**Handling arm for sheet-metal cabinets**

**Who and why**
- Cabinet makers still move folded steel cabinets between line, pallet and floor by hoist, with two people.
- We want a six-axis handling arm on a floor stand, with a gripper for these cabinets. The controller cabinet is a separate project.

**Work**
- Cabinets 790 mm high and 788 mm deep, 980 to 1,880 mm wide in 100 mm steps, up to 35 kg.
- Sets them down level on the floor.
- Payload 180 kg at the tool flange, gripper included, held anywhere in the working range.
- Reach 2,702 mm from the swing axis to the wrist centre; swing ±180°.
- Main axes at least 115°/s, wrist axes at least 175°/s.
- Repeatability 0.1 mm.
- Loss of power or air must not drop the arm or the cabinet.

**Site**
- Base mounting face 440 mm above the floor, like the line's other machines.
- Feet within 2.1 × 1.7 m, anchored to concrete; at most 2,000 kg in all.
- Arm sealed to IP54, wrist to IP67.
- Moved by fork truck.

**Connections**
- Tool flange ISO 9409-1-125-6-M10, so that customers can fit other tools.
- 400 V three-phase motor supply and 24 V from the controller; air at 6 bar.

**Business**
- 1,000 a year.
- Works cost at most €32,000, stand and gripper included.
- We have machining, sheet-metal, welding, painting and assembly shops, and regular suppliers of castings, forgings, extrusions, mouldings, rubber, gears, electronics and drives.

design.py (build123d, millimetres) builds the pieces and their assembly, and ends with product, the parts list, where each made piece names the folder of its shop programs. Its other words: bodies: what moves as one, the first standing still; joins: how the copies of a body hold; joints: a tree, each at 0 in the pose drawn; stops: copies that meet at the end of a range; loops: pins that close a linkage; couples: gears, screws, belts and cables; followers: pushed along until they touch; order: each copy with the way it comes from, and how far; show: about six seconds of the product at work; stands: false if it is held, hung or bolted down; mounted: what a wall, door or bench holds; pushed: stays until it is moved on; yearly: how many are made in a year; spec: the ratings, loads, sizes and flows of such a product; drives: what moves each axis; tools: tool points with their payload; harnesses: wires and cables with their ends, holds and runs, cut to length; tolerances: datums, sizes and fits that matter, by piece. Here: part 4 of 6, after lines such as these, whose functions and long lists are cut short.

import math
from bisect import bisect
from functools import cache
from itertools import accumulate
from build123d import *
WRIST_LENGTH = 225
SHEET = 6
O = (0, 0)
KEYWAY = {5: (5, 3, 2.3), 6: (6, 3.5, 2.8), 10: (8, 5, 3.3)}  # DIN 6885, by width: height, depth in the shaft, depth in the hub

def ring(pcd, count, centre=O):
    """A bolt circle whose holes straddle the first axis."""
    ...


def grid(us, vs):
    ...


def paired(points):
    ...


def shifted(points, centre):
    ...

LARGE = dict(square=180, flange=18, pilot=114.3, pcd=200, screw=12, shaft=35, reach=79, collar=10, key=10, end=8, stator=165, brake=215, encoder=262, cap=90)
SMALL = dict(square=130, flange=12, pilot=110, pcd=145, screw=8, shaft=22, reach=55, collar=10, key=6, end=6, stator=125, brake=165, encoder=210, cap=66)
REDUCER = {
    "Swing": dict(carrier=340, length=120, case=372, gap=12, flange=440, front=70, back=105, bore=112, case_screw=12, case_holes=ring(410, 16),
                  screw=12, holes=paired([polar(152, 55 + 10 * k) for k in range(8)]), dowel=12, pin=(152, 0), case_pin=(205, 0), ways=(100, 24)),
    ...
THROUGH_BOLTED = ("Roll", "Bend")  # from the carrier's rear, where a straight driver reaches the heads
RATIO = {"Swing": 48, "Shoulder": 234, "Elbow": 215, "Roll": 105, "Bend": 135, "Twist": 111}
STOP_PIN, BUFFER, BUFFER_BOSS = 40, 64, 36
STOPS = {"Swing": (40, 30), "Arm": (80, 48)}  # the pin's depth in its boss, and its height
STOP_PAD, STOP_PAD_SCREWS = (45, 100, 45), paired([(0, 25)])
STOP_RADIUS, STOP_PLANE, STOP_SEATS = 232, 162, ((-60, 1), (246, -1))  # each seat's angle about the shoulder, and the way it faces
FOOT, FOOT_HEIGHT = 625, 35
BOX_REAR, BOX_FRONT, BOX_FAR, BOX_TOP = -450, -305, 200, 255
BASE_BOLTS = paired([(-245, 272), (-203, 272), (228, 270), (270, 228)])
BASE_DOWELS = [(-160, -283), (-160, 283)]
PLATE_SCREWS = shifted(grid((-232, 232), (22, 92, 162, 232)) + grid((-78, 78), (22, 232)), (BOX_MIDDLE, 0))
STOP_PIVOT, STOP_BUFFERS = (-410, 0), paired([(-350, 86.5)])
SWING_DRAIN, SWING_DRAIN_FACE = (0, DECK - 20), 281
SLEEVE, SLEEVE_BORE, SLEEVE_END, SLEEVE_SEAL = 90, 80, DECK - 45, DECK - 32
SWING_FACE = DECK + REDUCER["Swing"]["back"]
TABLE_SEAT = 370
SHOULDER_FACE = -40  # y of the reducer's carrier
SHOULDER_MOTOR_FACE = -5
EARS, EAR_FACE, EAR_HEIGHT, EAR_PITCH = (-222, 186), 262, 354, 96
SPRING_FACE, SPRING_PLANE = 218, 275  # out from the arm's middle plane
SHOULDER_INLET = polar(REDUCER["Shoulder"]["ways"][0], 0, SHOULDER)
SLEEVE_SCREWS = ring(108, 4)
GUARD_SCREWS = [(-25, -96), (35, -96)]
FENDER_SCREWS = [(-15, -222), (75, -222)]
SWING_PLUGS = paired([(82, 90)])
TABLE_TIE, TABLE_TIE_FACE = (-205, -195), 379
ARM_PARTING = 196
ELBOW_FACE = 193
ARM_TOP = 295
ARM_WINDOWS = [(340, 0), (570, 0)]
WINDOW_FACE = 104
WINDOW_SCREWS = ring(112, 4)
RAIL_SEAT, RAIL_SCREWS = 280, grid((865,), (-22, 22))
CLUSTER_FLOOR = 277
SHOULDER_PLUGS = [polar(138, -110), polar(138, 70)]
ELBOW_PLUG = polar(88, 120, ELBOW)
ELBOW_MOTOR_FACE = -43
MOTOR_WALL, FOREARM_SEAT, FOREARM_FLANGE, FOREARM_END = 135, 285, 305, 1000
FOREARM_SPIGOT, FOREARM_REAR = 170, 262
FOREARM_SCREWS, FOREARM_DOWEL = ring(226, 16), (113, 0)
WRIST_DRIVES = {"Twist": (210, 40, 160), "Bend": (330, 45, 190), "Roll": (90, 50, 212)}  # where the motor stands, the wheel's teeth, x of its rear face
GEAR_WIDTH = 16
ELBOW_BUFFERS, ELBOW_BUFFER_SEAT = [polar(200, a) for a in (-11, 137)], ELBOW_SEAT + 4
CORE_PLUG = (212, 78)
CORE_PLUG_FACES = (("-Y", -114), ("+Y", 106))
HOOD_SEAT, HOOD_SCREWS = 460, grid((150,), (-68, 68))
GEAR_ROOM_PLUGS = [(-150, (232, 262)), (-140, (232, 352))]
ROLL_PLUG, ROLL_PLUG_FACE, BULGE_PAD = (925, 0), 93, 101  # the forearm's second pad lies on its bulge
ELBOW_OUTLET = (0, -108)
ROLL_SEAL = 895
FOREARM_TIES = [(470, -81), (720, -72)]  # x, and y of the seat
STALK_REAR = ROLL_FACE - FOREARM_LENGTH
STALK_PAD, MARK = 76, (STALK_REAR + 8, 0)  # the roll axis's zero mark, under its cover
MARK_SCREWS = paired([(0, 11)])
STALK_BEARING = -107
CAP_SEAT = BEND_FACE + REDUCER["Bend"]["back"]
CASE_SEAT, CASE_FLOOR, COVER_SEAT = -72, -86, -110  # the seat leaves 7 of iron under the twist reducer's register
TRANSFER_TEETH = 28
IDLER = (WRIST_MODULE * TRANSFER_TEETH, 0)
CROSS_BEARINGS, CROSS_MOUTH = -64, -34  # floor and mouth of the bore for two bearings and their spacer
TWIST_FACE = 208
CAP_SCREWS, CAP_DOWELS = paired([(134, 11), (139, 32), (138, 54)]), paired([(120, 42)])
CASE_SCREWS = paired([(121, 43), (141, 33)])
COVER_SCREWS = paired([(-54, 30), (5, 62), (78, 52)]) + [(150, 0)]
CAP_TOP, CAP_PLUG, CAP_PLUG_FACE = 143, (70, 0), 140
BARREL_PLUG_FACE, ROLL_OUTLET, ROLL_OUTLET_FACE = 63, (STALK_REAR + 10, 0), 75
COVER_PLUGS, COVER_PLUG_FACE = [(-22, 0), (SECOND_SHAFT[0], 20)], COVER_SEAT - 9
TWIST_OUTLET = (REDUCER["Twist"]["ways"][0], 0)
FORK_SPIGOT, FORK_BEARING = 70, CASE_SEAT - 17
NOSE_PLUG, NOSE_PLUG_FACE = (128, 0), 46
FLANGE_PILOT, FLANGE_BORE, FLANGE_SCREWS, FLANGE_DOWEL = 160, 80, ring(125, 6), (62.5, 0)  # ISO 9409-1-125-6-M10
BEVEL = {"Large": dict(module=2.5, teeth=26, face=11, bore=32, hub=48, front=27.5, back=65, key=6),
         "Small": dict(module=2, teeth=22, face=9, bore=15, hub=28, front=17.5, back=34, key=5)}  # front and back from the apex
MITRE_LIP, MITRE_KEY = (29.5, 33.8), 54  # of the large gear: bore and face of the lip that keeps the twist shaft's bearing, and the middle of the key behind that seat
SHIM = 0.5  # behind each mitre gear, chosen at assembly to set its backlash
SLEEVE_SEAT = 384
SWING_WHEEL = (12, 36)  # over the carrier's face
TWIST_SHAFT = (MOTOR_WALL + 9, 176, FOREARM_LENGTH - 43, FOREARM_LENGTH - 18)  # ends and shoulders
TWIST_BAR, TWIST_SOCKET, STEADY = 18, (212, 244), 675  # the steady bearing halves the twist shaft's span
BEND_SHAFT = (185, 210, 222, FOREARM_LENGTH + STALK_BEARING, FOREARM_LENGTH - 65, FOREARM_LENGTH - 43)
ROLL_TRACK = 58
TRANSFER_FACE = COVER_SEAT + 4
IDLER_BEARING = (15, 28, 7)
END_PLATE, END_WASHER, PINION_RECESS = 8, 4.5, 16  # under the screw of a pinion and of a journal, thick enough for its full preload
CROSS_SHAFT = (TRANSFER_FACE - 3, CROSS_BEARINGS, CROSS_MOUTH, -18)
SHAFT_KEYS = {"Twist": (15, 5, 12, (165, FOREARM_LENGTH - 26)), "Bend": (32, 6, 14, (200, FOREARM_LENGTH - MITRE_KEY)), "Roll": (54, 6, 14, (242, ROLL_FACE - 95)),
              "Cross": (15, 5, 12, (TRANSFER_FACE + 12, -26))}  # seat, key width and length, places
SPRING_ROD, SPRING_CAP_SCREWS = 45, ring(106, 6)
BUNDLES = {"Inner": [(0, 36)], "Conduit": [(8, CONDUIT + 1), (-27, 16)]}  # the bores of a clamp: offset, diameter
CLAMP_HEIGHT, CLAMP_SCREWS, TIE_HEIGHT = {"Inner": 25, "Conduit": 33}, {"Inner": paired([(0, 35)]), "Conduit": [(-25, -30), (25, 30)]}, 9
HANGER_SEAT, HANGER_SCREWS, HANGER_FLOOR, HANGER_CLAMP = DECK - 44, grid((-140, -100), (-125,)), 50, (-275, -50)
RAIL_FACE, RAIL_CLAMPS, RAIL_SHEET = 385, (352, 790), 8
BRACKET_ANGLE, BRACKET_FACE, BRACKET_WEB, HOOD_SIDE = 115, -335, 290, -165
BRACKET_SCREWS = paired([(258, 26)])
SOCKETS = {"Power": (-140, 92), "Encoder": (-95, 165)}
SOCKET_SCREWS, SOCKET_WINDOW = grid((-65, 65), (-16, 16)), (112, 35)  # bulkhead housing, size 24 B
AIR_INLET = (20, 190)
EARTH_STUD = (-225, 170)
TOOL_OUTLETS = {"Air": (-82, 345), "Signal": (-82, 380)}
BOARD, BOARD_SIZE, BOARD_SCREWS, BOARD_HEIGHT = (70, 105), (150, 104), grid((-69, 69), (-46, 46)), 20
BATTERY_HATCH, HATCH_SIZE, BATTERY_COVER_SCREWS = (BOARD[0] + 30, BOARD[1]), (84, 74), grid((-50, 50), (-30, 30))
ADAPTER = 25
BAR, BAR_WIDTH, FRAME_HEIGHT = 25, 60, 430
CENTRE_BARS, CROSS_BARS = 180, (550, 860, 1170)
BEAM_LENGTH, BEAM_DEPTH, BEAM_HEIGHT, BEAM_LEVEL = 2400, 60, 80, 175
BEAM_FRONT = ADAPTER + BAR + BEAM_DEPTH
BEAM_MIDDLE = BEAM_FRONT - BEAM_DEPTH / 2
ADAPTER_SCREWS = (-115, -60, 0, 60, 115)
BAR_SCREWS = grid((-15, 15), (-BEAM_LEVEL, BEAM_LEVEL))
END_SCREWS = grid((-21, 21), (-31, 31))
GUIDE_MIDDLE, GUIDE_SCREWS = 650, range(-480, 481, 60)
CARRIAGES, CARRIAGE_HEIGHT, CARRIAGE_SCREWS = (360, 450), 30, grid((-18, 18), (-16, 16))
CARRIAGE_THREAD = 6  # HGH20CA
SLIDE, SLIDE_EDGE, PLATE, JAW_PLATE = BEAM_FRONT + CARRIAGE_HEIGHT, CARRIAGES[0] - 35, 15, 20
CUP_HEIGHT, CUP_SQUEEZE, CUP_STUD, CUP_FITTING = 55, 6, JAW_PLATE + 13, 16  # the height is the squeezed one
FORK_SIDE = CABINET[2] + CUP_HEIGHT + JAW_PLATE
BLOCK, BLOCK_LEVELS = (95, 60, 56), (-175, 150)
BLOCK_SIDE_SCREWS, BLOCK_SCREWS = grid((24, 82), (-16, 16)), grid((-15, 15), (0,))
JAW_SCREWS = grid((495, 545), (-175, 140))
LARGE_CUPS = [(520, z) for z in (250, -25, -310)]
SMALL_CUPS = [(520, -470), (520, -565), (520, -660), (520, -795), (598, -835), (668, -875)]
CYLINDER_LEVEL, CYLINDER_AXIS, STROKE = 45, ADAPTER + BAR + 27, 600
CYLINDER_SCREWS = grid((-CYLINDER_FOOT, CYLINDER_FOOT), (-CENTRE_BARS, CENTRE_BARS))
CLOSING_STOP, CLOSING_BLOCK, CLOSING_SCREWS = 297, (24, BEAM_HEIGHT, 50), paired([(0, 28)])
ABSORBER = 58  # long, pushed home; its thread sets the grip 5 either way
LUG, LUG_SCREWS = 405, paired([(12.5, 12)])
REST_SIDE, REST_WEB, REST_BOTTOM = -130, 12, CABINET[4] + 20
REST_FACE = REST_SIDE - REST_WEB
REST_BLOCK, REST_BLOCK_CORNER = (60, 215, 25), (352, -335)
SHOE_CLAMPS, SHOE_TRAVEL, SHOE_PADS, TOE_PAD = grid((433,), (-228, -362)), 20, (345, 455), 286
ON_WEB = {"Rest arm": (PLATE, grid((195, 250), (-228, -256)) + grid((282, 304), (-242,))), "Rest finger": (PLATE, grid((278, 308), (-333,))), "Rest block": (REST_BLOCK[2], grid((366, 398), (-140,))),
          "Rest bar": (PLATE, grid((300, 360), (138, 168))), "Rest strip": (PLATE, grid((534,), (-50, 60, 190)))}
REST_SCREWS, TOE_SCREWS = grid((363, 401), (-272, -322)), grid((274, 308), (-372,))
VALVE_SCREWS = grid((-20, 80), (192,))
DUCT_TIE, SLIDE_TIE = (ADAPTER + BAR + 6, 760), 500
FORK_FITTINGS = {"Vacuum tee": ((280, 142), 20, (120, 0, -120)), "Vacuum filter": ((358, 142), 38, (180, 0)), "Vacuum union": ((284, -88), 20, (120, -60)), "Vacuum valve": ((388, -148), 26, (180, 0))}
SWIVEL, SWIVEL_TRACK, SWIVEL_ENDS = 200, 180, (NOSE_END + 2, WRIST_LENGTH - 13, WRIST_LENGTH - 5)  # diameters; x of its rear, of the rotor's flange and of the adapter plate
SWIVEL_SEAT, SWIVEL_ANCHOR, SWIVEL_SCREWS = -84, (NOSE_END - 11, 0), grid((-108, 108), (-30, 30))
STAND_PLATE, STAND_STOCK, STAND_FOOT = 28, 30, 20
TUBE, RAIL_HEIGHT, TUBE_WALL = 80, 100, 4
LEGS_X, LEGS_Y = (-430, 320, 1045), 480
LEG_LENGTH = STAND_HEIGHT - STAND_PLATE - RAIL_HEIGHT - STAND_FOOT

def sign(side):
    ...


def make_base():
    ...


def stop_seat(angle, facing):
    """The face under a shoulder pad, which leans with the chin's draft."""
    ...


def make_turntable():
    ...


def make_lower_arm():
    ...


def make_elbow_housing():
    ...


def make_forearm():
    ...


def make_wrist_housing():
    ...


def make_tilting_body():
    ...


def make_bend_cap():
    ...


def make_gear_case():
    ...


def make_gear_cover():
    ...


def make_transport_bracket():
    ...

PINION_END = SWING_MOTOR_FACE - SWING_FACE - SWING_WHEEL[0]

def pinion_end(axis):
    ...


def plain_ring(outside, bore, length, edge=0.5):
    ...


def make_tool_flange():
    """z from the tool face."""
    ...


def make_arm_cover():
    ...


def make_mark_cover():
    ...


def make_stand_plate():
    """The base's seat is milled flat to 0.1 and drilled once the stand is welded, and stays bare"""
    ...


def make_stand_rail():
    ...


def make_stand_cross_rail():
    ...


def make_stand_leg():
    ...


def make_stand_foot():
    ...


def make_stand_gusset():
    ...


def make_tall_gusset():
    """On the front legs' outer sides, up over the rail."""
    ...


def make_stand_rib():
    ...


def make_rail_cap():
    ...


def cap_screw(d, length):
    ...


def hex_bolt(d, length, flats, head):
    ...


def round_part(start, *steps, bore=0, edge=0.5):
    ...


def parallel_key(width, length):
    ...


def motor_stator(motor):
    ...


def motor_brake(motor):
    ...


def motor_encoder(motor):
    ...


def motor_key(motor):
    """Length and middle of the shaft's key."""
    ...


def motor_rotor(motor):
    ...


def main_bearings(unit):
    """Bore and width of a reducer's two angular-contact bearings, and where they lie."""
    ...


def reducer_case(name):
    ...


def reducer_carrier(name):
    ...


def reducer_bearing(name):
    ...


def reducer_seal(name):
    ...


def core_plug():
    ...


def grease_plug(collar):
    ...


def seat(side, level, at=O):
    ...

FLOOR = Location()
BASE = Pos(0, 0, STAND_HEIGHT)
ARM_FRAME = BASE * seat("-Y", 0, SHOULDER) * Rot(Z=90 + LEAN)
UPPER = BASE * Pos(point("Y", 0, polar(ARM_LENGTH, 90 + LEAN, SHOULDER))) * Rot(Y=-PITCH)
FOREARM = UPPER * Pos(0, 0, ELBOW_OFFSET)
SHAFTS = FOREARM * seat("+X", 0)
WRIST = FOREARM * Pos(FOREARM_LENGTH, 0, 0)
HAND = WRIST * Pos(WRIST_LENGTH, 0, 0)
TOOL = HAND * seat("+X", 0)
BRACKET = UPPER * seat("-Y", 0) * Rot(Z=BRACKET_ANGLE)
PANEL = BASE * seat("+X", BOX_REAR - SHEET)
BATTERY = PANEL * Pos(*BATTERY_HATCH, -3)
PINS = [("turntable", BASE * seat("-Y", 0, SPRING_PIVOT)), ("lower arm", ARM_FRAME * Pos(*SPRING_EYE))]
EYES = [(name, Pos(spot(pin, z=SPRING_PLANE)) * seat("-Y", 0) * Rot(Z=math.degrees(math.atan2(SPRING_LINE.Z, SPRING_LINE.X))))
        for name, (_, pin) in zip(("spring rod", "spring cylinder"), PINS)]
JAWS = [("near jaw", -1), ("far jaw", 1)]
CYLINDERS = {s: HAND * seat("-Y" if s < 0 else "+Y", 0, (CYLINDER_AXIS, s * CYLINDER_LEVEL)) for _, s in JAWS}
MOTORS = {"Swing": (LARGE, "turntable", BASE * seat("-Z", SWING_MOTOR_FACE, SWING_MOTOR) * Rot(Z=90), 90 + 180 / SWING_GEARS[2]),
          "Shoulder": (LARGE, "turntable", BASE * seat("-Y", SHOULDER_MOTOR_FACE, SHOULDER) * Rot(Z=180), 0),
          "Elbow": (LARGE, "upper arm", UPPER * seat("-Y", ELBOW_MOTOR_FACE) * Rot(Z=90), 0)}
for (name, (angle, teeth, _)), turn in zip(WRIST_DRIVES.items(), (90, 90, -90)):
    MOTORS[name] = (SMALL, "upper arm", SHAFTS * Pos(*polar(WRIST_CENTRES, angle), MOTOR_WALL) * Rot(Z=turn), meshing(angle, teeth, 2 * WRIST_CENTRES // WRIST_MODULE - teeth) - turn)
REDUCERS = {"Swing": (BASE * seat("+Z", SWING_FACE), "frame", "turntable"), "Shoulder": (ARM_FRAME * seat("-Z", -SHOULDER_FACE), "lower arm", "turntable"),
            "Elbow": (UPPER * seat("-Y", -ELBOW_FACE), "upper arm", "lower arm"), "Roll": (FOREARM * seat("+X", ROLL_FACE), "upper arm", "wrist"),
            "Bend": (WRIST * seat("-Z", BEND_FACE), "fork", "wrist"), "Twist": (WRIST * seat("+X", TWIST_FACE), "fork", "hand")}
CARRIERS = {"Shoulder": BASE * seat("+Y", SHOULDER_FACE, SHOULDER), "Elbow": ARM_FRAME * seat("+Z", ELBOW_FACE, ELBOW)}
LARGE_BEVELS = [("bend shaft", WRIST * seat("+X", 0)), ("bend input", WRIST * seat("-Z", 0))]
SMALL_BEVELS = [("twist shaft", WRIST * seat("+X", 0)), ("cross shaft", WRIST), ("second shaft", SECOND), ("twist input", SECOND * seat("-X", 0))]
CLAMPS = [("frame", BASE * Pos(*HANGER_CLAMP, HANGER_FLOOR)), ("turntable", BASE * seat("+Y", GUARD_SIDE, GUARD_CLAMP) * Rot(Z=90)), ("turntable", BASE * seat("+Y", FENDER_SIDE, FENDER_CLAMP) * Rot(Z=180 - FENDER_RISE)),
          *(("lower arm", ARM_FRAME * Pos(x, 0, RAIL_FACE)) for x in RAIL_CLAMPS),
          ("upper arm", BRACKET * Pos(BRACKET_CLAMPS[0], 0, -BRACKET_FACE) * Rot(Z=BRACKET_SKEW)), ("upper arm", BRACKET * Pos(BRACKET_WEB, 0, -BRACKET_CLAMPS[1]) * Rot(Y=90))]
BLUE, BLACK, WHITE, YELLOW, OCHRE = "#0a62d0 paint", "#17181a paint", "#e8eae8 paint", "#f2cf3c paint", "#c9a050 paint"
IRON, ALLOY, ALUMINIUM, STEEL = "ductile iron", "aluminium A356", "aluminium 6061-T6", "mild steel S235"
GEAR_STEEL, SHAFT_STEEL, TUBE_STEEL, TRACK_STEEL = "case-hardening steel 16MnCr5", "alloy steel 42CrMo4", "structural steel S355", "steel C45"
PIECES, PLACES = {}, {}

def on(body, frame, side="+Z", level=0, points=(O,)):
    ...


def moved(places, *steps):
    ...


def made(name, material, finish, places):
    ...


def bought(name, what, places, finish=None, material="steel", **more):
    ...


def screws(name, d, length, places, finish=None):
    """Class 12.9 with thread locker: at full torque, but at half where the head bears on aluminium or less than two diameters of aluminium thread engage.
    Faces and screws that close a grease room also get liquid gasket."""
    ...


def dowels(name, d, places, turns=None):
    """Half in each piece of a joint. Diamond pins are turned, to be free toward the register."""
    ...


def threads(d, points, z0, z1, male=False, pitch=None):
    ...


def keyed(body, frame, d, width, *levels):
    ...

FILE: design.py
# Stand
RAIL_LEVEL = STAND_FOOT + LEG_LENGTH + RAIL_HEIGHT / 2
LEGS = [(x, s * LEGS_Y, -1 if x < 0 else 1, s) for x in LEGS_X for s in (-1, 1)]
made("Stand plate", STEEL, WHITE, on("frame", BASE, "+Z", -STAND_PLATE))
made("Stand rail", STEEL, WHITE, on("frame", FLOOR, "+X", LEGS_X[0] - TUBE / 2, grid((-LEGS_Y, LEGS_Y), (RAIL_LEVEL,))))
made("Stand cross rail", STEEL, WHITE, on("frame", FLOOR, "+Y", TUBE / 2 - LEGS_Y, grid(LEGS_X, (RAIL_LEVEL,))))
made("Stand leg", STEEL, WHITE, [("frame", Pos(x, y, STAND_FOOT)) for x, y, _, _ in LEGS])
made("Stand foot", STEEL, WHITE, [("frame", Plane((x, y, STAND_FOOT * (a * s > 0)), (a, 0, 0), (0, 0, -a * s)).location) for x, y, a, s in LEGS])
GUSSETS = {"Stand gusset": [(k, 90 - 90 * a) for k, (_, _, a, _) in enumerate(LEGS)] + [(k, 90 * LEGS[k][3]) for k in range(4)], "Tall gusset": [(4, -90), (5, 90)]}  # leg and direction
for name, gussets in GUSSETS.items():
    made(name, STEEL, WHITE, [("frame", Pos(*LEGS[k][:2], STAND_FOOT) * Rot(Z=turn) * seat("-Y", 6, (TUBE / 2, 0))) for k, turn in gussets])
made("Stand rib", STEEL, WHITE, [("frame", BASE * Pos(x, s * LEGS_Y, -STAND_PLATE) * Rot(Z=90 * s) * seat("-Y", 6, (TUBE / 2, 0))) for x in (-410, 275) for s in (-1, 1)])
made("Rail cap", STEEL, WHITE, [p for side, x in (("-X", LEGS_X[0] - TUBE / 2), ("+X", LEGS_X[2] + TUBE / 2)) for p in on("frame", FLOOR, side, x, grid((-LEGS_Y, LEGS_Y), (RAIL_LEVEL,)))])

# Links
made("Base", IRON, BLUE, on("frame", BASE))
made("Turntable", IRON, BLUE, on("turntable", BASE))
made("Lower arm", IRON, BLUE, on("lower arm", ARM_FRAME))
made("Elbow housing", ALLOY, BLUE, on("upper arm", UPPER))
made("Forearm", ALLOY, BLUE, on("upper arm", FOREARM))
made("Wrist housing", IRON, BLUE, on("wrist", WRIST))
made("Tilting body", IRON, BLUE, on("fork", WRIST))
made("Bend cap", IRON, BLUE, on("fork", WRIST))
made("Gear case", IRON, BLUE, on("fork", WRIST))
made("Gear cover", ALLOY, BLUE, on("fork", WRIST))
made("Tool flange", SHAFT_STEEL, "#c8a848 zinc steel", on("hand", TOOL))
made("Transport bracket", IRON, OCHRE, [("turntable", BASE * Pos(x, s * EAR_FACE, EAR_HEIGHT) * Rot(Z=90 * s)) for s in (-1, 1) for x in EARS])
bought("Bracket bolt", "ISO4017 M16x45", [p for _, at in PLACES["Transport bracket"] for p in on("turntable", at, "+X", 18, grid((-EAR_PITCH / 2, EAR_PITCH / 2), (0,)))], "zinc steel")
bought("Base washer", "ISO7089 M20", on("frame", BASE, "+Z", FOOT_HEIGHT, BASE_BOLTS), "blackened steel")
screws("Base bolt", 20, 65, moved(PLACES["Base washer"], Pos(0, 0, 3)), "blackened steel")
bought("Base dowel", "ISO2338 20x50", on("frame", BASE, "+Z", -STAND_PLATE, BASE_DOWELS))
bought("Forearm washer", "ISO7089 M10", on("upper arm", FOREARM, "+X", FOREARM_FLANGE, FOREARM_SCREWS), BLUE)
screws("Forearm screw", 10, 45, moved(PLACES["Forearm washer"], Pos(0, 0, 2)), BLUE)
dowels("Forearm dowel", 12, on("upper arm", FOREARM, "+X", FOREARM_SEAT, [FOREARM_DOWEL]))
screws("Cap screw", 12, 35, on("fork", WRIST, "+Z", CAP_SEAT + 19, CAP_SCREWS), BLUE)
bought("Cap dowel", "ISO2338 10x20", on("fork", WRIST, "+Z", CAP_SEAT - 10, CAP_DOWELS))
screws("Gear case screw", 8, 45, on("fork", WRIST, "-Z", COVER_SEAT + 10, CASE_SCREWS))
screws("Gear cover screw", 5, 16, on("fork", WRIST, "-Z", COVER_SEAT - 5, COVER_SCREWS), BLUE)
made("Arm cover", STEEL, BLUE, on("lower arm", ARM_FRAME, "-Z", WINDOW_FACE, ARM_WINDOWS))
screws("Arm cover screw", 5, 12, moved(PLACES["Arm cover"], *(Pos(*p, 3) for p in WINDOW_SCREWS)), BLUE)
made("Mark cover", STEEL, "zinc steel", on("wrist", WRIST, "+Z", STALK_PAD, [MARK]))
screws("Mark screw", 4, 8, moved(PLACES["Mark cover"], *(Pos(*p, 2) for p in MARK_SCREWS)), "zinc steel")
bought("Core plug", "cup plug DIN 443, 60", [p for side, level in CORE_PLUG_FACES for p in on("upper arm", UPPER, side, level, [CORE_PLUG])], BLUE)

# Each reducer is greased from one side and vents on the other; the gear rooms have two ports each
PORTS = {"Grease plug": {"Turntable": on("turntable", BASE, "+Z", TABLE_SEAT + 3, SWING_PLUGS) + on("turntable", BASE, "+Y", SHOULDER_MOTOR_FACE - 1, [SHOULDER_INLET]),
                         "Lower arm": on("lower arm", ARM_FRAME, "+Z", SPRING_FACE - 5, SHOULDER_PLUGS) + on("lower arm", ARM_FRAME, "+Z", ARM_TOP - 4, [ELBOW_PLUG]),
                         "Elbow housing": on("upper arm", UPPER, "+Y", ELBOW_MOTOR_FACE - 1, [ELBOW_OUTLET]) + [("upper arm", UPPER * seat("-Y", *port)) for port in GEAR_ROOM_PLUGS],
                         "Forearm": [p for side in ("-Z", "+Z") for p in on("upper arm", FOREARM, side, sign(side) * ROLL_PLUG_FACE, [ROLL_PLUG])],
                         "Fork": [p for side in ("-Y", "+Y") for p in on("fork", WRIST, side, sign(side) * NOSE_PLUG_FACE, [NOSE_PLUG])] + on("fork", WRIST, "-Z", COVER_PLUG_FACE, COVER_PLUGS)
                         + on("fork", WRIST, "+Z", CAP_PLUG_FACE, [CAP_PLUG])},
         "Taper plug": {"Base": on("frame", BASE, "+Y", SWING_DRAIN_FACE - 1, [SWING_DRAIN]),
                        "Wrist housing": [p for side in ("-Y", "+Y") for p in on("wrist", WRIST, side, sign(side) * BARREL_PLUG_FACE)] + on("wrist", WRIST, "+Y", ROLL_OUTLET_FACE - 1, [ROLL_OUTLET]),
                        "Fork": on("hand", WRIST, "+X", TWIST_FACE, [TWIST_OUTLET])}}
for name, what in (("Grease plug", "screw plug DIN 908 M10x1"), ("Taper plug", "taper screw plug DIN 906 M10x1")):
    bought(name, what, sum(PORTS[name].values(), []), "zinc steel", threads=threads(10, [O], 0, -8, True, 1))

# Motors
for name, (motor, body_name, flange, turn) in MOTORS.items():
    what = (f"{name.lower()} AC servo motor 400 V " + ("5 kW, 24 / 75 N m, 32 N m at standstill, 4500 rpm" if motor is LARGE else "2 kW, 9.5 / 30 N m, 5000 rpm")
            + ", with 24 V brake and absolute encoder")
    grams = 24000 if motor is LARGE else 10000
    bought(f"{name} stator", what, [(body_name, flange)], BLACK, grams=0.55 * grams)
    bought(f"{name} brake", what, [(body_name, flange)], BLACK, grams=0.17 * grams)
    bought(f"{name} encoder", what, [(body_name, flange)], "black plastic", "PBT-GF30", grams=0.03 * grams)
    bought(f"{name} rotor", what, [(f"{name.lower()} rotor", flange * Rot(Z=turn))], "steel", grams=0.25 * grams, threads=threads(motor["end"], [O], motor["reach"], motor["reach"] - 22))
    bought(f"{name} motor seal", "ORING 118x2", [(body_name, flange * Pos(0, 0, -0.8))])
    bought(f"{name} motor key", f"parallel key DIN 6885 A {motor['key']}x{KEYWAY[motor['key']][0]}x{motor_key(motor)[0]}",
           keyed(*PLACES[f"{name} rotor"][0], motor["shaft"], motor["key"], motor_key(motor)[1]), "steel")
    screws(f"{name} motor screw", motor["screw"], 35 if motor is LARGE else 25, on(body_name, flange, "-Z", -motor["flange"], ring(motor["pcd"], 4)))

# Reducers: rated torque, mass, lengths of the case's and the carrier's screws, and what the heads of these stand off their faces
for name, (torque, kg, case_screw, carrier_screw, grip) in {"Swing": (3136, 72, 55, 80, TABLE_SEAT - SWING_FACE), "Shoulder": (5400, 74, 120, 60, SHOULDER_MOTOR_FACE - SHOULDER_FACE),
                                                            "Elbow": (4400, 49, 55, 100, CLUSTER_FLOOR - ELBOW_FACE), "Roll": (1000, 10, 35, 100, -REDUCER["Roll"]["length"]),
                                                            "Bend": (1225, 13, 30, 75, -60), "Twist": (620, 6, 25, 20, WRIST_LENGTH - TWIST_FACE - 9)}.items():
    unit, (face, case_body, carrier_body) = REDUCER[name], REDUCERS[name]
    what, carrier = f"{name.lower()} cycloidal reducer {torque} N m, 1:{RATIO[name]}, with main bearings", CARRIERS.get(name, face)
    bought(f"{name} reducer case", what, [(case_body, face)], BLUE, grams=290 * kg, threads=threads(12, unit["case_holes"], -unit["back"], -unit["front"]) * (name == "Shoulder"))
    bought(f"{name} reducer carrier", what, [(carrier_body, carrier)], "blackened steel", grams=620 * kg,
           threads=threads(unit["screw"], unit["holes"], 0, -2 * unit["screw"] - 2) * (name not in THROUGH_BOLTED) + threads(10, [TWIST_OUTLET], 0, -10, pitch=1) * (name == "Twist"))
    bought(f"{name} main bearing", what, [(case_body, face * Pos(0, 0, z)) for z in main_bearings(unit)[2]], "steel")
    bought(f"{name} lip seal", what, [(case_body, face * Pos(0, 0, -unit["gap"] - 5))], "black rubber", "rubber FKM")
    dowels(f"{name} dowel", unit["dowel"], on(case_body, face, "-Z", -unit["back"], [unit["case_pin"]]) + on(carrier_body, carrier, "+Z", 0, [unit["pin"]]), unit.get("diamond"))
    head = ("-Z", -ARM_PARTING - 4 - SHOULDER_FACE) if name == "Shoulder" else ("+Z", -unit["front"])
    screws(f"{name} case screw", unit["case_screw"], case_screw, on(case_body, face, *head, unit["case_holes"]), BLUE)
    screws(f"{name} carrier screw", unit["screw"], carrier_screw, on(carrier_body, carrier, "+Z" if grip > 0 else "-Z", grip, unit["holes"]), BLUE)
for name, places in {"Swing": [("centre gear", REDUCERS["Swing"][0])], "Shoulder": PLACES["Shoulder rotor"], "Elbow": PLACES["Elbow rotor"],
                     "Roll": [("roll shaft", REDUCERS["Roll"][0])], "Bend": LARGE_BEVELS[1:], "Twist": SMALL_BEVELS[3:]}.items():
    bought(f"{name} reducer input", PIECES[f"{name} reducer case"]["bought"], places, "steel", threads=threads(5, [O], CROSS_SHAFT[3], CROSS_SHAFT[3] - 11) * (name == "Twist"))
screws("Input screw", 8, 40, moved(PLACES["Shoulder rotor"] + PLACES["Elbow rotor"], Pos(0, 0, 102)))

# Gears, shafts and their bearings
made("Cable sleeve", TRACK_STEEL, "blackened steel", on("turntable", BASE))
made("Sleeve liner", "acetal (POM)", "black plastic", on("turntable", BASE))
screws("Sleeve screw", 5, 16, on("turntable", BASE, "+Z", SLEEVE_SEAT + 6, SLEEVE_SCREWS))
bought("Sleeve seal", "radial shaft seal 90x115x13", on("frame", BASE, "+Z", SLEEVE_SEAL), "black rubber", "rubber FKM")
made("Swing wheel", GEAR_STEEL, "steel", PLACES["Swing reducer input"])
made("Swing pinion", GEAR_STEEL, "steel", PLACES["Swing rotor"])
made("Swing pinion washer", SHAFT_STEEL, "steel", moved(PLACES["Swing rotor"], Pos(0, 0, PINION_END - PINION_RECESS)))
screws("Swing pinion screw", 8, 50, moved(PLACES["Swing pinion washer"], Pos(0, 0, END_PLATE)))
for name, length, steel in zip(WRIST_DRIVES, (25, 40, 60), (SHAFT_STEEL, TUBE_STEEL, TRACK_STEEL)):
    made(f"{name} pinion", GEAR_STEEL, "steel", PLACES[f"{name} rotor"])
    made(f"{name} shaft", steel, "steel", on(f"{name.lower()} shaft", SHAFTS))
    made(f"{name} wheel", GEAR_STEEL, "steel", on(f"{name.lower()} shaft", SHAFTS, *(("-Z", TWIST_SHAFT[1]) if name == "Twist" else ("+Z", WRIST_DRIVES[name][2]))))
    screws(f"{name} pinion screw", 6, length, moved(PLACES[f"{name} rotor"], Pos(0, 0, pinion_end(name) + END_PLATE)))
made("Bend front shaft", TUBE_STEEL, "steel", PLACES["Bend shaft"])
made("Rear journal", SHAFT_STEEL, "steel", PLACES["Twist shaft"])
bought("Roll shaft seal", f"radial shaft seal {ROLL_TRACK}x90x10", on("upper arm", SHAFTS, "+Z", ROLL_SEAL), "black rubber", "rubber FKM")
bought("Fork seal", f"radial shaft seal {FORK_SPIGOT}x90x6", on("fork", WRIST, "+Z", CASE_SEAT - 6), "black rubber", "rubber FKM")
made("Pinion washer", SHAFT_STEEL, "steel", [p for name in WRIST_DRIVES for p in moved(PLACES[f"{name} rotor"], Pos(0, 0, pinion_end(name)))])
made("Outer spacer", ALUMINIUM, "aluminium", on("wrist", WRIST, "+X", STALK_REAR))
made("Inner spacer", STEEL, "steel", on("bend shaft", WRIST, "+X", STALK_BEARING + 21))
made("Cross shaft", SHAFT_STEEL, "steel", SMALL_BEVELS[1:3])
made("Cross spacer", STEEL, "steel", moved(PLACES["Cross shaft"], Pos(0, 0, CROSS_BEARINGS + 12)))
made("Transfer gear", GEAR_STEEL, "steel", moved(PLACES["Cross shaft"], Pos(0, 0, TRANSFER_FACE)))
bought("Small circlip", "circlip DIN 471 15x1", PLACES["Transfer gear"], "blackened steel", "spring steel", flexible=True)
bought("Large circlip", "circlip DIN 471 32x1.5", PLACES["Bend wheel"], "blackened steel", "spring steel", flexible=True)
made("Idler gear", GEAR_STEEL, "steel", [("idler", WRIST * Pos(*IDLER, TRANSFER_FACE) * Rot(Z=180 / TRANSFER_TEETH))])
made("Idler pin", SHAFT_STEEL, "steel", on("fork", WRIST, "+Z", 0, [IDLER]))
bought("Idler spacer", "shim ring DIN 988 15x21x2", on("fork", WRIST, "+Z", TRANSFER_FACE + IDLER_BEARING[2], [IDLER]), "steel")
made("Idler washer", SHAFT_STEEL, "steel", on("fork", WRIST, "-Z", TRANSFER_FACE, [IDLER]) + moved(SMALL_BEVELS, Pos(0, 0, -BEVEL["Small"]["front"])))
screws("Idler screw", 5, 12, moved(PLACES["Idler washer"][:1], Pos(0, 0, END_WASHER)))
screws("Journal screw", 5, 12, moved(PLACES["Idler washer"][1:], Pos(0, 0, END_WASHER)))
bought("Large mitre gear", "hardened and ground mitre gear, module 2.5, 26 teeth, finish-bored 32 H7 to a shoulder, keyed", LARGE_BEVELS, "steel")
bought("Small mitre gear", "hardened and ground mitre gear, module 2, 22 teeth, finish-bored 15 H7, keyed", SMALL_BEVELS, "steel")
for size, outside, places in (("Large", 45, LARGE_BEVELS), ("Small", 21, SMALL_BEVELS)):
    bought(f"{size} shim", f"shim ring DIN 988 {BEVEL[size]['bore']}x{outside}x{SHIM}", moved(places, Pos(0, 0, -BEVEL[size]["back"])), "steel")
bought("Wheel key", "parallel key DIN 6885 A 10x8x20", keyed(*PLACES["Swing wheel"][0], 115, 10, sum(SWING_WHEEL) / 2), "steel")
bought("Small key", "parallel key DIN 6885 A 5x5x12", keyed("twist shaft", SHAFTS, 15, 5, *SHAFT_KEYS["Twist"][3])
       + [p for at in PLACES["Cross shaft"] for p in keyed(*at, 15, 5, *SHAFT_KEYS["Cross"][3])] + keyed(*SMALL_BEVELS[3], 15, 5, -(BEVEL["Small"]["front"] + BEVEL["Small"]["back"]) / 2), "steel")
bought("Large key", "parallel key DIN 6885 A 6x6x14", keyed("bend shaft", SHAFTS, 32, 6, *SHAFT_KEYS["Bend"][3]) + keyed("roll shaft", SHAFTS, 54, 6, *SHAFT_KEYS["Roll"][3])
       + keyed(*LARGE_BEVELS[1], 32, 6, -MITRE_KEY), "steel")

# Bearings: what it is, bore x outside x width, and for each the bodies of its inner and outer ring and its place
BEARINGS = {
    "Centre bearing": ("ball bearing 6822", (110, 140, 16), [("centre gear", "turntable", BASE * Pos(0, 0, SWING_FACE + z)) for z in (-60, 38)]),
    "Roll shaft bearing": ("ball bearing 6011-2RS", (55, 90, 18), [("roll shaft", "upper arm", SHAFTS * Pos(0, 0, FOREARM_REAR))]),
    "Bend rear bearing": ("ball bearing 6907-2RS", (35, 55, 10), [("bend shaft", "roll shaft", SHAFTS * Pos(0, 0, BEND_SHAFT[2] - 10))]),
    "Bend front bearing": ("ball bearing 6307-2RS", (35, 80, 21), [("bend shaft", "wrist", SHAFTS * Pos(0, 0, BEND_SHAFT[3]))]),
    "Steady bearing": ("ball bearing 6903-2RS", (17, 30, 7), [("twist shaft", "bend shaft", SHAFTS * Pos(0, 0, STEADY))]),
    "Small bearing": ("BEARING 6002", (15, 32, 9), [("twist shaft", "upper arm", SHAFTS * Pos(0, 0, TWIST_SHAFT[0])), ("twist shaft", "bend shaft", SHAFTS * Pos(0, 0, TWIST_SHAFT[2]))]),
    "Idler bearing": ("ball bearing 6902 C3", IDLER_BEARING, [("fork", "idler", WRIST * Pos(*IDLER, TRANSFER_FACE + z)) for z in (0, GEAR_WIDTH - IDLER_BEARING[2])]),
    "Cross bearing": ("BEARING 6004", (20, 42, 12), [(shaft, housing, at * Pos(0, 0, z)) for (shaft, at), housing in zip(PLACES["Cross shaft"], ("wrist", "fork")) for z in (CROSS_BEARINGS, CROSS_MOUTH - 12)]),
    "Fork bearing": ("ball bearing 6814-2RS", (70, 90, 10), [("wrist", "fork", WRIST * Pos(0, 0, FORK_BEARING))]),
    "Eye bearing": ("sealed two-row roller bearing SL04 5010 PP", (50, 80, 40), [(pin, eye, at * Pos(0, 0, -20)) for (pin, _), (eye, at) in zip(PINS, EYES)]),
}
for name, (what, _, places) in BEARINGS.items():
    bought(f"{name} inner ring", what, [(inner, at) for inner, _, at in places], "steel")
    bought(f"{name} outer ring", what, [(outer, at) for _, outer, at in places], "steel")

# Balancer and stops
GAS_SPRING = "nitrogen gas spring balancer 24 kN, 150 bar, stroke 250"
bought("Gas spring rod", GAS_SPRING, EYES[:1], BLUE, grams=13000, threads=threads(5, SPRING_CAP_SCREWS, 35, 21))
bought("Gas spring cylinder", GAS_SPRING, EYES[1:], BLUE, grams=17000, threads=threads(5, SPRING_CAP_SCREWS, 35, 21))
made("Balancer pin", SHAFT_STEEL, "blackened steel", PINS)
made("Balancer washer", STEEL, "zinc steel", moved(PINS, Pos(0, 0, SPRING_PLANE + 20)))
screws("Balancer screw", 12, 160, moved(PLACES["Balancer washer"], Pos(0, 0, 5)))
made("Balancer cap", ALUMINIUM, BLUE, moved(EYES, Pos(0, 0, 35)))
screws("Balancer cap screw", 5, 16, moved(PLACES["Balancer cap"], *(Pos(*p, 6) for p in SPRING_CAP_SCREWS)), BLUE)
made("Swing stop pin", SHAFT_STEEL, "blackened steel", on("frame", BASE, "+Z", BOX_TOP, STOP_BUFFERS))
made("Arm stop pin", SHAFT_STEEL, "blackened steel", on("upper arm", UPPER, "-Y", ELBOW_BUFFER_SEAT, ELBOW_BUFFERS))
for name, kind in (("Swing buffer", "Swing"), ("Buffer", "Arm")):
    bought(name, f"urethane sleeve {BUFFER}x{STOP_PIN}x{STOPS[kind][1]}, 95 Shore A", PLACES[f"{kind} stop pin"], "black rubber", "TPU")
bought("Shoulder pad", "urethane buffer block {}x{}x{}, 95 Shore A, on a steel backing plate".format(*STOP_PAD), [("turntable", BASE * stop_seat(*stop)) for stop in STOP_SEATS], BLUE, "TPU")
screws("Shoulder pad screw", 8, 16, moved(PLACES["Shoulder pad"], *(Pos(*p, 4) for p in STOP_PAD_SCREWS)))
made("Stop lever", STEEL, "zinc steel", on("stop lever", BASE, "+Z", BOX_TOP + 0.1, [STOP_PIVOT]))
made("Stop bush", SHAFT_STEEL, "zinc steel", on("frame", BASE, "+Z", BOX_TOP, [STOP_PIVOT]))
screws("Stop screw", 16, 50, moved(PLACES["Stop bush"], Pos(0, 0, 30)))

# What carries the harness
made("Connector plate", STEEL, BLUE, on("frame", PANEL))
screws("Plate screw", 6, 16, on("frame", BASE, "-X", BOX_REAR - SHEET, PLATE_SCREWS), "zinc steel")
bought("Panel socket", "heavy-duty panel socket, size 24 B, with modular inserts", on("frame", BASE, "-X", BOX_REAR - SHEET, SOCKETS.values()), "grey paint", "aluminium A380", grams=180)
screws("Socket screw", 4, 10, moved(PLACES["Panel socket"], *(Pos(*p, 4) for p in SOCKET_SCREWS)))
bought("Earth stud", "earth stud M5 with serrated lock washer and nut", on("frame", PANEL, "+Z", SHEET, [EARTH_STUD]), "zinc steel", threads=threads(5, [O], 0, -SHEET, True))
made("Battery cover", STEEL, BLUE, on("frame", BATTERY))
screws("Battery cover screw", 5, 8, on("frame", BATTERY, "-Z", 0, BATTERY_COVER_SCREWS), "zinc steel")
made("Battery board", "FR4", "green", on("frame", PANEL, "+Z", BOARD_HEIGHT, [BOARD]))
bought("Standoff", f"STANDOFF M3x{BOARD_HEIGHT}", on("frame", PANEL, "+Z", 0, shifted(BOARD_SCREWS, BOARD)))  # they earth the cable screens to the plate
screws("Board screw", 3, 6, moved(PLACES["Standoff"], Pos(0, 0, BOARD_HEIGHT + 1.6)))
made("Harness hanger", STEEL, BLACK, on("frame", BASE * Rot(Z=90)))
screws("Hanger screw", 6, 16, on("frame", BASE, "-Z", HANGER_SEAT - SHEET, HANGER_SCREWS))
made("Harness guard", STEEL, BLACK, on("turntable", BASE * Rot(Z=90)))
made("Guard roof", STEEL, BLACK, on("turntable", BASE))
made("Harness fender", STEEL, BLACK, on("turntable", BASE * Rot(Z=90)))
screws("Guard screw", 8, 16, on("turntable", BASE, "+Z", TABLE_SEAT + 3 + SHEET, GUARD_SCREWS + FENDER_SCREWS))
made("Harness rail", STEEL, BLACK, on("lower arm", ARM_FRAME))
screws("Rail screw", 8, 20, on("lower arm", ARM_FRAME, "+Z", RAIL_SEAT + RAIL_SHEET, RAIL_SCREWS))
made("Motor hood", STEEL, BLACK, on("upper arm", UPPER * Rot(Z=90)))
screws("Hood screw", 6, 16, on("upper arm", UPPER, "+Z", HOOD_SEAT + SHEET, HOOD_SCREWS))
made("Elbow bracket", STEEL, BLACK, on("upper arm", BRACKET))
screws("Elbow bracket screw", 6, 12, on("upper arm", BRACKET, "-Z", -HOOD_SIDE - SHEET, BRACKET_SCREWS))
for (name, bores), places in zip(BUNDLES.items(), (CLAMPS[:2], CLAMPS[2:])):
    bought(f"{name} clamp", "hinged harness clamp " + " and ".join(str(d) for _, d in bores), places, "zinc steel")
screws("Clamp screw", 6, 10, [at for name, points in CLAMP_SCREWS.items() for at in moved(PLACES[f"{name} clamp"], *(Pos(*p, 4) for p in points))])
for name, what, places in (("Air", "push-in bulkhead union for hose 8", on("frame", BASE, "-X", BOX_REAR - SHEET, [AIR_INLET])), ("Signal", "M12 5-pin panel feed-through", [])):
    bought(f"{name} bulkhead", what, places + on("upper arm", UPPER, "-Y", HOOD_SIDE, [TOOL_OUTLETS[name]]), "nickel", "brass", threads=threads(16, [O], 0, -14, True, 1.5))
bought("Bulkhead nut", "ISO4035 M16x1.5", moved(PLACES["Air bulkhead"] + PLACES["Signal bulkhead"], seat("-Z", -SHEET)))

# Gripper
BARS = [s * y for s in (-1, 1) for y in CROSS_BARS]
PALE = "#d9dcdd aluminium"
made("Adapter plate", ALUMINIUM, PALE, on("hand", TOOL))
SWIVEL_UNIT = f"through-bore tool swivel, bore {FLANGE_PILOT + 1}: rotary union for air at 10 bar, and slip ring with 5 ways of 2 A on M12 sockets"
bought("Swivel stator", SWIVEL_UNIT, on("fork", WRIST), BLACK, ALUMINIUM, grams=600)
bought("Swivel rotor", SWIVEL_UNIT, on("hand", WRIST), BLACK, ALUMINIUM, grams=800)
screws("Swivel screw", 5, 16, on("hand", WRIST, "-X", SWIVEL_ENDS[2] - 5, SWIVEL_SCREWS))
screws("Anchor screw", 6, 20, on("fork", WRIST, "-Z", SWIVEL_SEAT - 10, [SWIVEL_ANCHOR]))
screws("Flange screw", 10, 40, on("hand", TOOL, "+Z", ADAPTER, FLANGE_SCREWS))
bought("Flange dowel", "ISO2338 10x20", on("hand", TOOL, "+Z", -10, [FLANGE_DOWEL]))
made("Centre bar", ALUMINIUM, PALE, on("hand", TOOL, "+Z", ADAPTER, grid((-CENTRE_BARS, CENTRE_BARS), (0,))))
screws("Adapter screw", 8, 45, on("hand", TOOL, "-Z", -5, grid((-CENTRE_BARS, CENTRE_BARS), ADAPTER_SCREWS)))
made("Cross bar", ALUMINIUM, PALE, on("hand", TOOL, "+Z", ADAPTER, grid(BARS, (0,))))
screws("Bar screw", 8, 30, moved(PLACES["Centre bar"] + PLACES["Cross bar"], *(seat("-Z", 9, p) for p in BAR_SCREWS)))
made("Beam", "aluminium 6063-T6", "aluminium", on("hand", TOOL, "+Z", BEAM_MIDDLE, paired([(0, BEAM_LEVEL)])))
made("End plate", ALUMINIUM, PALE, [p for side in ("-Y", "+Y") for p in on("hand", HAND, side, sign(side) * BEAM_LENGTH / 2, [(BEAM_MIDDLE, 0)])])
screws("End plate screw", 6, 20, moved(PLACES["End plate"], *(Pos(*p, 6) for p in paired(shifted(END_SCREWS, (0, BEAM_LEVEL))))), "blackened steel")
made("End stop", ALUMINIUM, PALE, on("hand", TOOL, "+Z", BEAM_FRONT, grid((25 - BEAM_LENGTH / 2, BEAM_LENGTH / 2 - 25), (BEAM_LEVEL,))))
screws("End stop screw", 8, 45, moved(PLACES["End stop"], Pos(0, 0, 35)))
made("Hose duct", STEEL, "#8f8246 paint", on("hand", HAND, "+Z", FRAME_HEIGHT / 2, paired([(ADAPTER + BAR / 2, CROSS_BARS[1])])))
screws("Duct screw", 5, 12, on("hand", HAND, "+Z", FRAME_HEIGHT / 2 + 2, grid((ADAPTER + BAR / 2,), BARS)))
GUIDE = "linear ball guide, size 20, rail 1000"
bought("Guide rail", GUIDE, on("hand", TOOL, "+Z", BEAM_FRONT, grid((-GUIDE_MIDDLE, GUIDE_MIDDLE), (-BEAM_LEVEL, BEAM_LEVEL))), "steel", grams=2210)
screws("Guide screw", 5, 20, moved(PLACES["Guide rail"], *(Pos(u, 0, 9) for u in GUIDE_SCREWS)))
bought("Guide carriage", GUIDE, [p for jaw, s in JAWS for p in on(jaw, TOOL, "+Z", BEAM_FRONT, paired([(s * u, BEAM_LEVEL) for u in CARRIAGES]))], "steel", grams=300,
       threads=threads(5, CARRIAGE_SCREWS, CARRIAGE_HEIGHT, CARRIAGE_HEIGHT - CARRIAGE_THREAD))
screws("Carriage screw", 5, 20, moved(PLACES["Guide carriage"], *(Pos(*p, CARRIAGE_HEIGHT + PLATE) for p in CARRIAGE_SCREWS)))
made("Slide plate", ALUMINIUM, PALE, [(jaw, TOOL * Pos(0, 0, SLIDE) * Rot(Z=90 - 90 * s)) for jaw, s in JAWS])
made("Closing block", ALUMINIUM, PALE, [("hand", TOOL * Rot(Z=90 - 90 * s) * Pos(CLOSING_STOP, BEAM_LEVEL, BEAM_FRONT)) for _, s in JAWS])
screws("Closing screw", 8, 55, moved(PLACES["Closing block"], *(Pos(*p, CLOSING_BLOCK[2] - 10) for p in CLOSING_SCREWS)))
bought("Closing stop", "shock absorber M12x1, stroke 10, 9 J, with a positive stop",
       moved(PLACES["Closing block"], seat("+X", SLIDE_EDGE - CLOSING_STOP, (0, CARRIAGE_HEIGHT + PLATE / 2))), "blackened steel", threads=threads(12, [O], -5, -ABSORBER, True, 1))
bought("Closing nut", "thin lock nut M12x1", moved(PLACES["Closing block"], seat("-X", -CLOSING_BLOCK[0] / 2, (0, CARRIAGE_HEIGHT + PLATE / 2))), "zinc steel", threads=threads(12, [O], 0, 5, pitch=1))
CYLINDER = f"air cylinder 40 x {STROKE}, 6 bar, with pilot check valves"
bought("Cylinder body", CYLINDER, [("hand", at) for at in CYLINDERS.values()], "aluminium", "aluminium 6063-T6", grams=1500)
bought("Piston rod", CYLINDER, [(jaw, CYLINDERS[s]) for jaw, s in JAWS], "chrome", grams=950, threads=threads(12, [O], LUG + 20, LUG + 40, True))
screws("Cylinder screw", 6, 65, moved(PLACES["Cylinder body"], *(seat("+X", 27, p) for p in CYLINDER_SCREWS)))
made("Rod lug", ALUMINIUM, PALE, moved(PLACES["Piston rod"], Pos(0, 0, LUG + 12.5)))
bought("Rod nut", "ISO4032 M12", moved(PLACES["Rod lug"], Pos(0, 0, 12.5)))
screws("Lug screw", 6, 30, moved(PLACES["Rod lug"], *(seat("+X", SLIDE + PLATE - CYLINDER_AXIS, (v, 0)) for _, v in LUG_SCREWS)))
made("Corner block", ALUMINIUM, PALE, [(jaw, HAND * Pos(SLIDE + PLATE, s * (FORK_SIDE - BLOCK[1] / 2), z) * Rot(X=90 + 90 * s)) for jaw, s in JAWS for z in BLOCK_LEVELS]
     + [("hand", HAND * Pos(BEAM_FRONT, REST_SIDE + BLOCK[1] / 2, s * BEAM_LEVEL)) for s in (-1, 1)])
screws("Block screw", 8, 90, moved(PLACES["Corner block"], *(seat("+X", BLOCK[0] - 20, p) for p in BLOCK_SCREWS)))
for name, length, plate, blocks in (("Fork screw", 35, JAW_PLATE, PLACES["Corner block"][:4]), ("Web screw", 30, REST_WEB, PLACES["Corner block"][4:])):
    screws(name, 8, length, [p for at in blocks for p in on(*at, "-Y", -BLOCK[1] / 2 - plate, BLOCK_SIDE_SCREWS)], "blackened steel")
made("Fork plate", ALUMINIUM, PALE, [(jaw, HAND * seat("-Y", s * FORK_SIDE + JAW_PLATE * (s > 0))) for jaw, s in JAWS])
made("Jaw", ALUMINIUM, YELLOW, [(jaw, HAND * seat("-Y", s * FORK_SIDE + JAW_PLATE * (s < 0))) for jaw, s in JAWS])


def on_jaws(level, points):
    return [p for jaw, s in JAWS for p in on(jaw, HAND, "-Y" if s < 0 else "+Y", s * level, points)]


screws("Jaw screw", 8, 40, on_jaws(FORK_SIDE + JAW_PLATE, JAW_SCREWS), "blackened steel")

for name, d, points in (("Large cup", 150, LARGE_CUPS), ("Small cup", 76, SMALL_CUPS)):
    bought(name, f"bellows suction cup {d}, {CUP_HEIGHT + CUP_SQUEEZE} high, with a spring-closed touch valve, on a hollow M12 stud", on_jaws(FORK_SIDE - JAW_PLATE, points), "black rubber", "rubber NBR", grams=2.2 * d,
           threads=threads(12, [O], 6, CUP_STUD - 2, True) + threads(6, [O], CUP_STUD, CUP_STUD - 8))
bought("Cup nut", "ISO4032 M12", on_jaws(FORK_SIDE, LARGE_CUPS + SMALL_CUPS), "blackened steel")
bought("Cup fitting", "double banjo M6 with self-sealing push-in ports for hose 8", on_jaws(FORK_SIDE - JAW_PLATE + CUP_STUD, LARGE_CUPS + SMALL_CUPS), "black plastic", "PBT-GF30",
       threads=threads(6, [O], 0, -7, True))
for (name, (at, _, angles)), what in zip(FORK_FITTINGS.items(), ("push-in Y", "in-line vacuum filter", "push-in union", "hand shut-off valve")):
    places = [(jaw, frame * Rot(Z=-s * angles[0])) for (jaw, frame), (_, s) in zip(on_jaws(FORK_SIDE + JAW_PLATE, [at]), JAWS)]
    bought(name, f"{what} for hose 8, on an M6 stud", places, "black plastic", "PBT-GF30", threads=threads(6, [O], 0, -9, True))
GREY = "#b2b5b6 aluminium"
made("Rest web", ALUMINIUM, GREY, on("hand", HAND, "-Y", REST_SIDE))
for name, finish in zip((*ON_WEB, "Rest shoe"), (GREY, PALE, GREY, GREY, YELLOW, YELLOW)):
    made(name, ALUMINIUM, finish, on("hand", HAND, "-Y", REST_FACE))
made("Rest plate", ALUMINIUM, YELLOW, on("hand", HAND, "-Y", REST_FACE - REST_BLOCK[2]))
made("Rest toe", ALUMINIUM, YELLOW, on("hand", HAND, "-Y", REST_SIDE))
screws("Rest block screw", 8, 35, on("hand", HAND, "-Y", REST_FACE - REST_BLOCK[2], ON_WEB["Rest block"][1]), "blackened steel")
screws("Rest screw", 8, 25, on("hand", HAND, "-Y", REST_FACE - PLATE, [p for thickness, points in ON_WEB.values() if thickness == PLATE for p in points] + TOE_SCREWS)
       + on("hand", HAND, "-Y", REST_FACE - REST_BLOCK[2] - PLATE, REST_SCREWS), "blackened steel")
bought("Shoe lever", "adjustable clamping lever with M10 stud", on("hand", HAND, "-Y", REST_FACE - PLATE, SHOE_CLAMPS[:1]), BLACK, threads=threads(10, [O], 0, -PLATE - REST_WEB, True))
bought("Shoe washer", "ISO7089 M10", on("hand", HAND, "-Y", REST_FACE - PLATE, SHOE_CLAMPS[1:]), "blackened steel")
screws("Shoe screw", 10, 30, moved(PLACES["Shoe washer"], Pos(0, 0, 2)), "blackened steel")
bought("Rest pad", "rubber buffer 25x20 with M6 stud", on("hand", HAND, "-Z", REST_BOTTOM, grid(SHOE_PADS, (REST_FACE - PLATE / 2,)) + [(TOE_PAD, REST_SIDE - REST_WEB / 2)]), "black rubber", "rubber NR",
       threads=threads(6, [O], 0, -11, True))
bought("Valve box", "valve terminal 24 V with vacuum ejectors, their non-return valves, a 0.5 l vacuum reservoir and pressure switches, boxed", on("hand", HAND), WHITE, "aluminium A380", grams=1800)
screws("Valve box screw", 6, 12, on("hand", HAND, "-X", -8, VALVE_SCREWS))
TIES = [*((name, HAND * Pos(x, s * y, FRAME_HEIGHT / 2 + z) * Rot(Z=90 * s)) for jaw, s in JAWS for name, x, y, z in (("hand", *DUCT_TIE, 2), (jaw, SLIDE + PLATE / 2, SLIDE_TIE, 0))),
        *(("upper arm", FOREARM * seat("-Y", y, (x, 0))) for x, y in FOREARM_TIES),
        ("turntable", BASE * Pos(*TABLE_TIE, TABLE_TIE_FACE) * Rot(Z=-35))]
bought("Tie mount", "screw-on cable tie mount", TIES, "black plastic", "PA6")
screws("Tie screw", 5, 12, moved(TIES, Pos(0, 0, 3)))
bought("Cabinet", "workpiece: folded sheet cabinet", on("hand", HAND), "#c4c4c8 paint", prop=True)


def placed(name, piece):
    return [at * piece for _, at in PLACES[name]]


def screwed(name):
    return placed(name, cap_screw(*map(int, PIECES[name]["bought"].split("M")[1].split("x"))))


def dowelled(name):
    return placed(name, round_part(0, tuple(map(int, PIECES[name]["bought"].split()[1].split("x"))), edge=1))


if __name__ == "__main__":
    assembly = Compound(children=[
        *placed("Stand plate", make_stand_plate()),  # Stand plate
        *placed("Stand rail", make_stand_rail()),  # Stand rail
        *placed("Stand cross rail", make_stand_cross_rail()),  # Stand cross rail
        *placed("Stand leg", make_stand_leg()),  # Stand leg
        *placed("Stand foot", make_stand_foot()),  # Stand foot
        *placed("Stand gusset", make_stand_gusset()),  # Stand gusset
        *placed("Tall gusset", make_tall_gusset()),  # Tall gusset
        *placed("Stand rib", make_stand_rib()),  # Stand rib
        *placed("Rail cap", make_rail_cap()),  # Rail cap
        *placed("Base", make_base()),  # Base
        *placed("Turntable", make_turntable()),  # Turntable
        *placed("Lower arm", make_lower_arm()),  # Lower arm
        *placed("Elbow housing", make_elbow_housing()),  # Elbow housing
        *placed("Forearm", make_forearm()),  # Forearm
        *placed("Wrist housing", make_wrist_housing()),  # Wrist housing
        *placed("Tilting body", make_tilting_body()),  # Tilting body
        *placed("Bend cap", make_bend_cap()),  # Bend cap
        *placed("Gear case", make_gear_case()),  # Gear case
        *placed("Gear cover", make_gear_cover()),  # Gear cover
        *placed("Tool flange", make_tool_flange()),  # Tool flange
        *placed("Transport bracket", make_transport_bracket()),  # Transport bracket
        *placed("Bracket bolt", hex_bolt(16, 45, 24, 10)),  # Bracket bolt
        *placed("Base washer", plain_ring(37, 21, 3, 0)),  # Base washer
        *screwed("Base bolt"),  # Base bolt
        *dowelled("Base dowel"),  # Base dowel
        *screwed("Forearm screw"),  # Forearm screw
        *placed("Forearm washer", plain_ring(20, 10.5, 2, 0)),  # Forearm washer
        *dowelled("Forearm dowel"),  # Forearm dowel
        *screwed("Cap screw"),  # Cap screw
        *dowelled("Cap dowel"),  # Cap dowel
        *screwed("Gear case screw"),  # Gear case screw
        *screwed("Gear cover screw"),  # Gear cover screw
        *placed("Arm cover", make_arm_cover()),  # Arm cover
        *screwed("Arm cover screw"),  # Arm cover screw
        *placed("Mark cover", make_mark_cover()),  # Mark cover
        *screwed("Mark screw"),  # Mark screw
        *placed("Core plug", core_plug()),  # Core plug
        *placed("Grease plug", grease_plug(3)),  # Grease plug
        *placed("Taper plug", grease_plug(0)),  # Taper plug
        *placed("Swing stator", motor_stator(LARGE)),  # Swing stator
        *placed("Swing brake", motor_brake(LARGE)),  # Swing brake
        *placed("Swing encoder", motor_encoder(LARGE)),  # Swing encoder
        *placed("Swing rotor", motor_rotor(LARGE)),  # Swing rotor
        *placed("Swing motor seal", Solid.make_torus(60, 1)),  # Swing motor seal
        *placed("Swing motor key", parallel_key(LARGE["key"], motor_key(LARGE)[0])),  # Swing motor key
        *screwed("Swing motor screw"),  # Swing motor screw
        *placed("Shoulder stator", motor_stator(LARGE)),  # Shoulder stator
        *placed("Shoulder brake", motor_brake(LARGE)),  # Shoulder brake
        *placed("Shoulder encoder", motor_encoder(LARGE)),  # Shoulder encoder
        *placed("Shoulder rotor", motor_rotor(LARGE)),  # Shoulder rotor
        *placed("Shoulder motor seal", Solid.make_torus(60, 1)),  # Shoulder motor seal
        *placed("Shoulder motor key", parallel_key(LARGE["key"], motor_key(LARGE)[0])),  # Shoulder motor key
        *screwed("Shoulder motor screw"),  # Shoulder motor screw
        *placed("Elbow stator", motor_stator(LARGE)),  # Elbow stator
        *placed("Elbow brake", motor_brake(LARGE)),  # Elbow brake
        *placed("Elbow encoder", motor_encoder(LARGE)),  # Elbow encoder
        *placed("Elbow rotor", motor_rotor(LARGE)),  # Elbow rotor
        *placed("Elbow motor seal", Solid.make_torus(60, 1)),  # Elbow motor seal
        *placed("Elbow motor key", parallel_key(LARGE["key"], motor_key(LARGE)[0])),  # Elbow motor key
        *screwed("Elbow motor screw"),  # Elbow motor screw
        *placed("Twist stator", motor_stator(SMALL)),  # Twist stator
        *placed("Twist brake", motor_brake(SMALL)),  # Twist brake
        *placed("Twist encoder", motor_encoder(SMALL)),  # Twist encoder
        *placed("Twist rotor", motor_rotor(SMALL)),  # Twist rotor
        *placed("Twist motor seal", Solid.make_torus(60, 1)),  # Twist motor seal
        *placed("Twist motor key", parallel_key(SMALL["key"], motor_key(SMALL)[0])),  # Twist motor key
        *screwed("Twist motor screw"),  # Twist motor screw
        *placed("Bend stator", motor_stator(SMALL)),  # Bend stator
        *placed("Bend brake", motor_brake(SMALL)),  # Bend brake
        *placed("Bend encoder", motor_encoder(SMALL)),  # Bend encoder
        *placed("Bend rotor", motor_rotor(SMALL)),  # Bend rotor
        *placed("Bend motor seal", Solid.make_torus(60, 1)),  # Bend motor seal
        *placed("Bend motor key", parallel_key(SMALL["key"], motor_key(SMALL)[0])),  # Bend motor key
        *screwed("Bend motor screw"),  # Bend motor screw
        *placed("Roll stator", motor_stator(SMALL)),  # Roll stator
        *placed("Roll brake", motor_brake(SMALL)),  # Roll brake
        *placed("Roll encoder", motor_encoder(SMALL)),  # Roll encoder
        *placed("Roll rotor", motor_rotor(SMALL)),  # Roll rotor
        *placed("Roll motor seal", Solid.make_torus(60, 1)),  # Roll motor seal
        *placed("Roll motor key", parallel_key(SMALL["key"], motor_key(SMALL)[0])),  # Roll motor key
        *screwed("Roll motor screw"),  # Roll motor screw
        *placed("Swing reducer case", reducer_case("Swing")),  # Swing reducer case
        *placed("Swing reducer carrier", reducer_carrier("Swing")),  # Swing reducer carrier
        *placed("Swing main bearing", reducer_bearing("Swing")),  # Swing main bearing
        *placed("Swing lip seal", reducer_seal("Swing")),  # Swing lip seal
        *screwed("Swing case screw"),  # Swing case screw
        *screwed("Swing carrier screw"),  # Swing carrier screw
        *dowelled("Swing dowel"),  # Swing dowel
        *placed("Shoulder reducer case", reducer_case("Shoulder")),  # Shoulder reducer case
        *placed("Shoulder reducer carrier", reducer_carrier("Shoulder")),  # Shoulder reducer carrier
        *placed("Shoulder main bearing", reducer_bearing("Shoulder")),  # Shoulder main bearing
        *placed("Shoulder lip seal", reducer_seal("Shoulder")),  # Shoulder lip seal
        *screwed("Shoulder case screw"),  # Shoulder case screw
        *screwed("Shoulder carrier screw"),  # Shoulder carrier screw
        *dowelled("Shoulder dowel"),  # Shoulder dowel
        *placed("Elbow reducer case", reducer_case("Elbow")),  # Elbow reducer case
        *placed("Elbow reducer carrier", reducer_carrier("Elbow")),  # Elbow reducer carrier
        *placed("Elbow main bearing", reducer_bearing("Elbow")),  # Elbow main bearing
        *placed("Elbow lip seal", reducer_seal("Elbow")),  # Elbow lip seal
        *screwed("Elbow case screw"),  # Elbow case screw
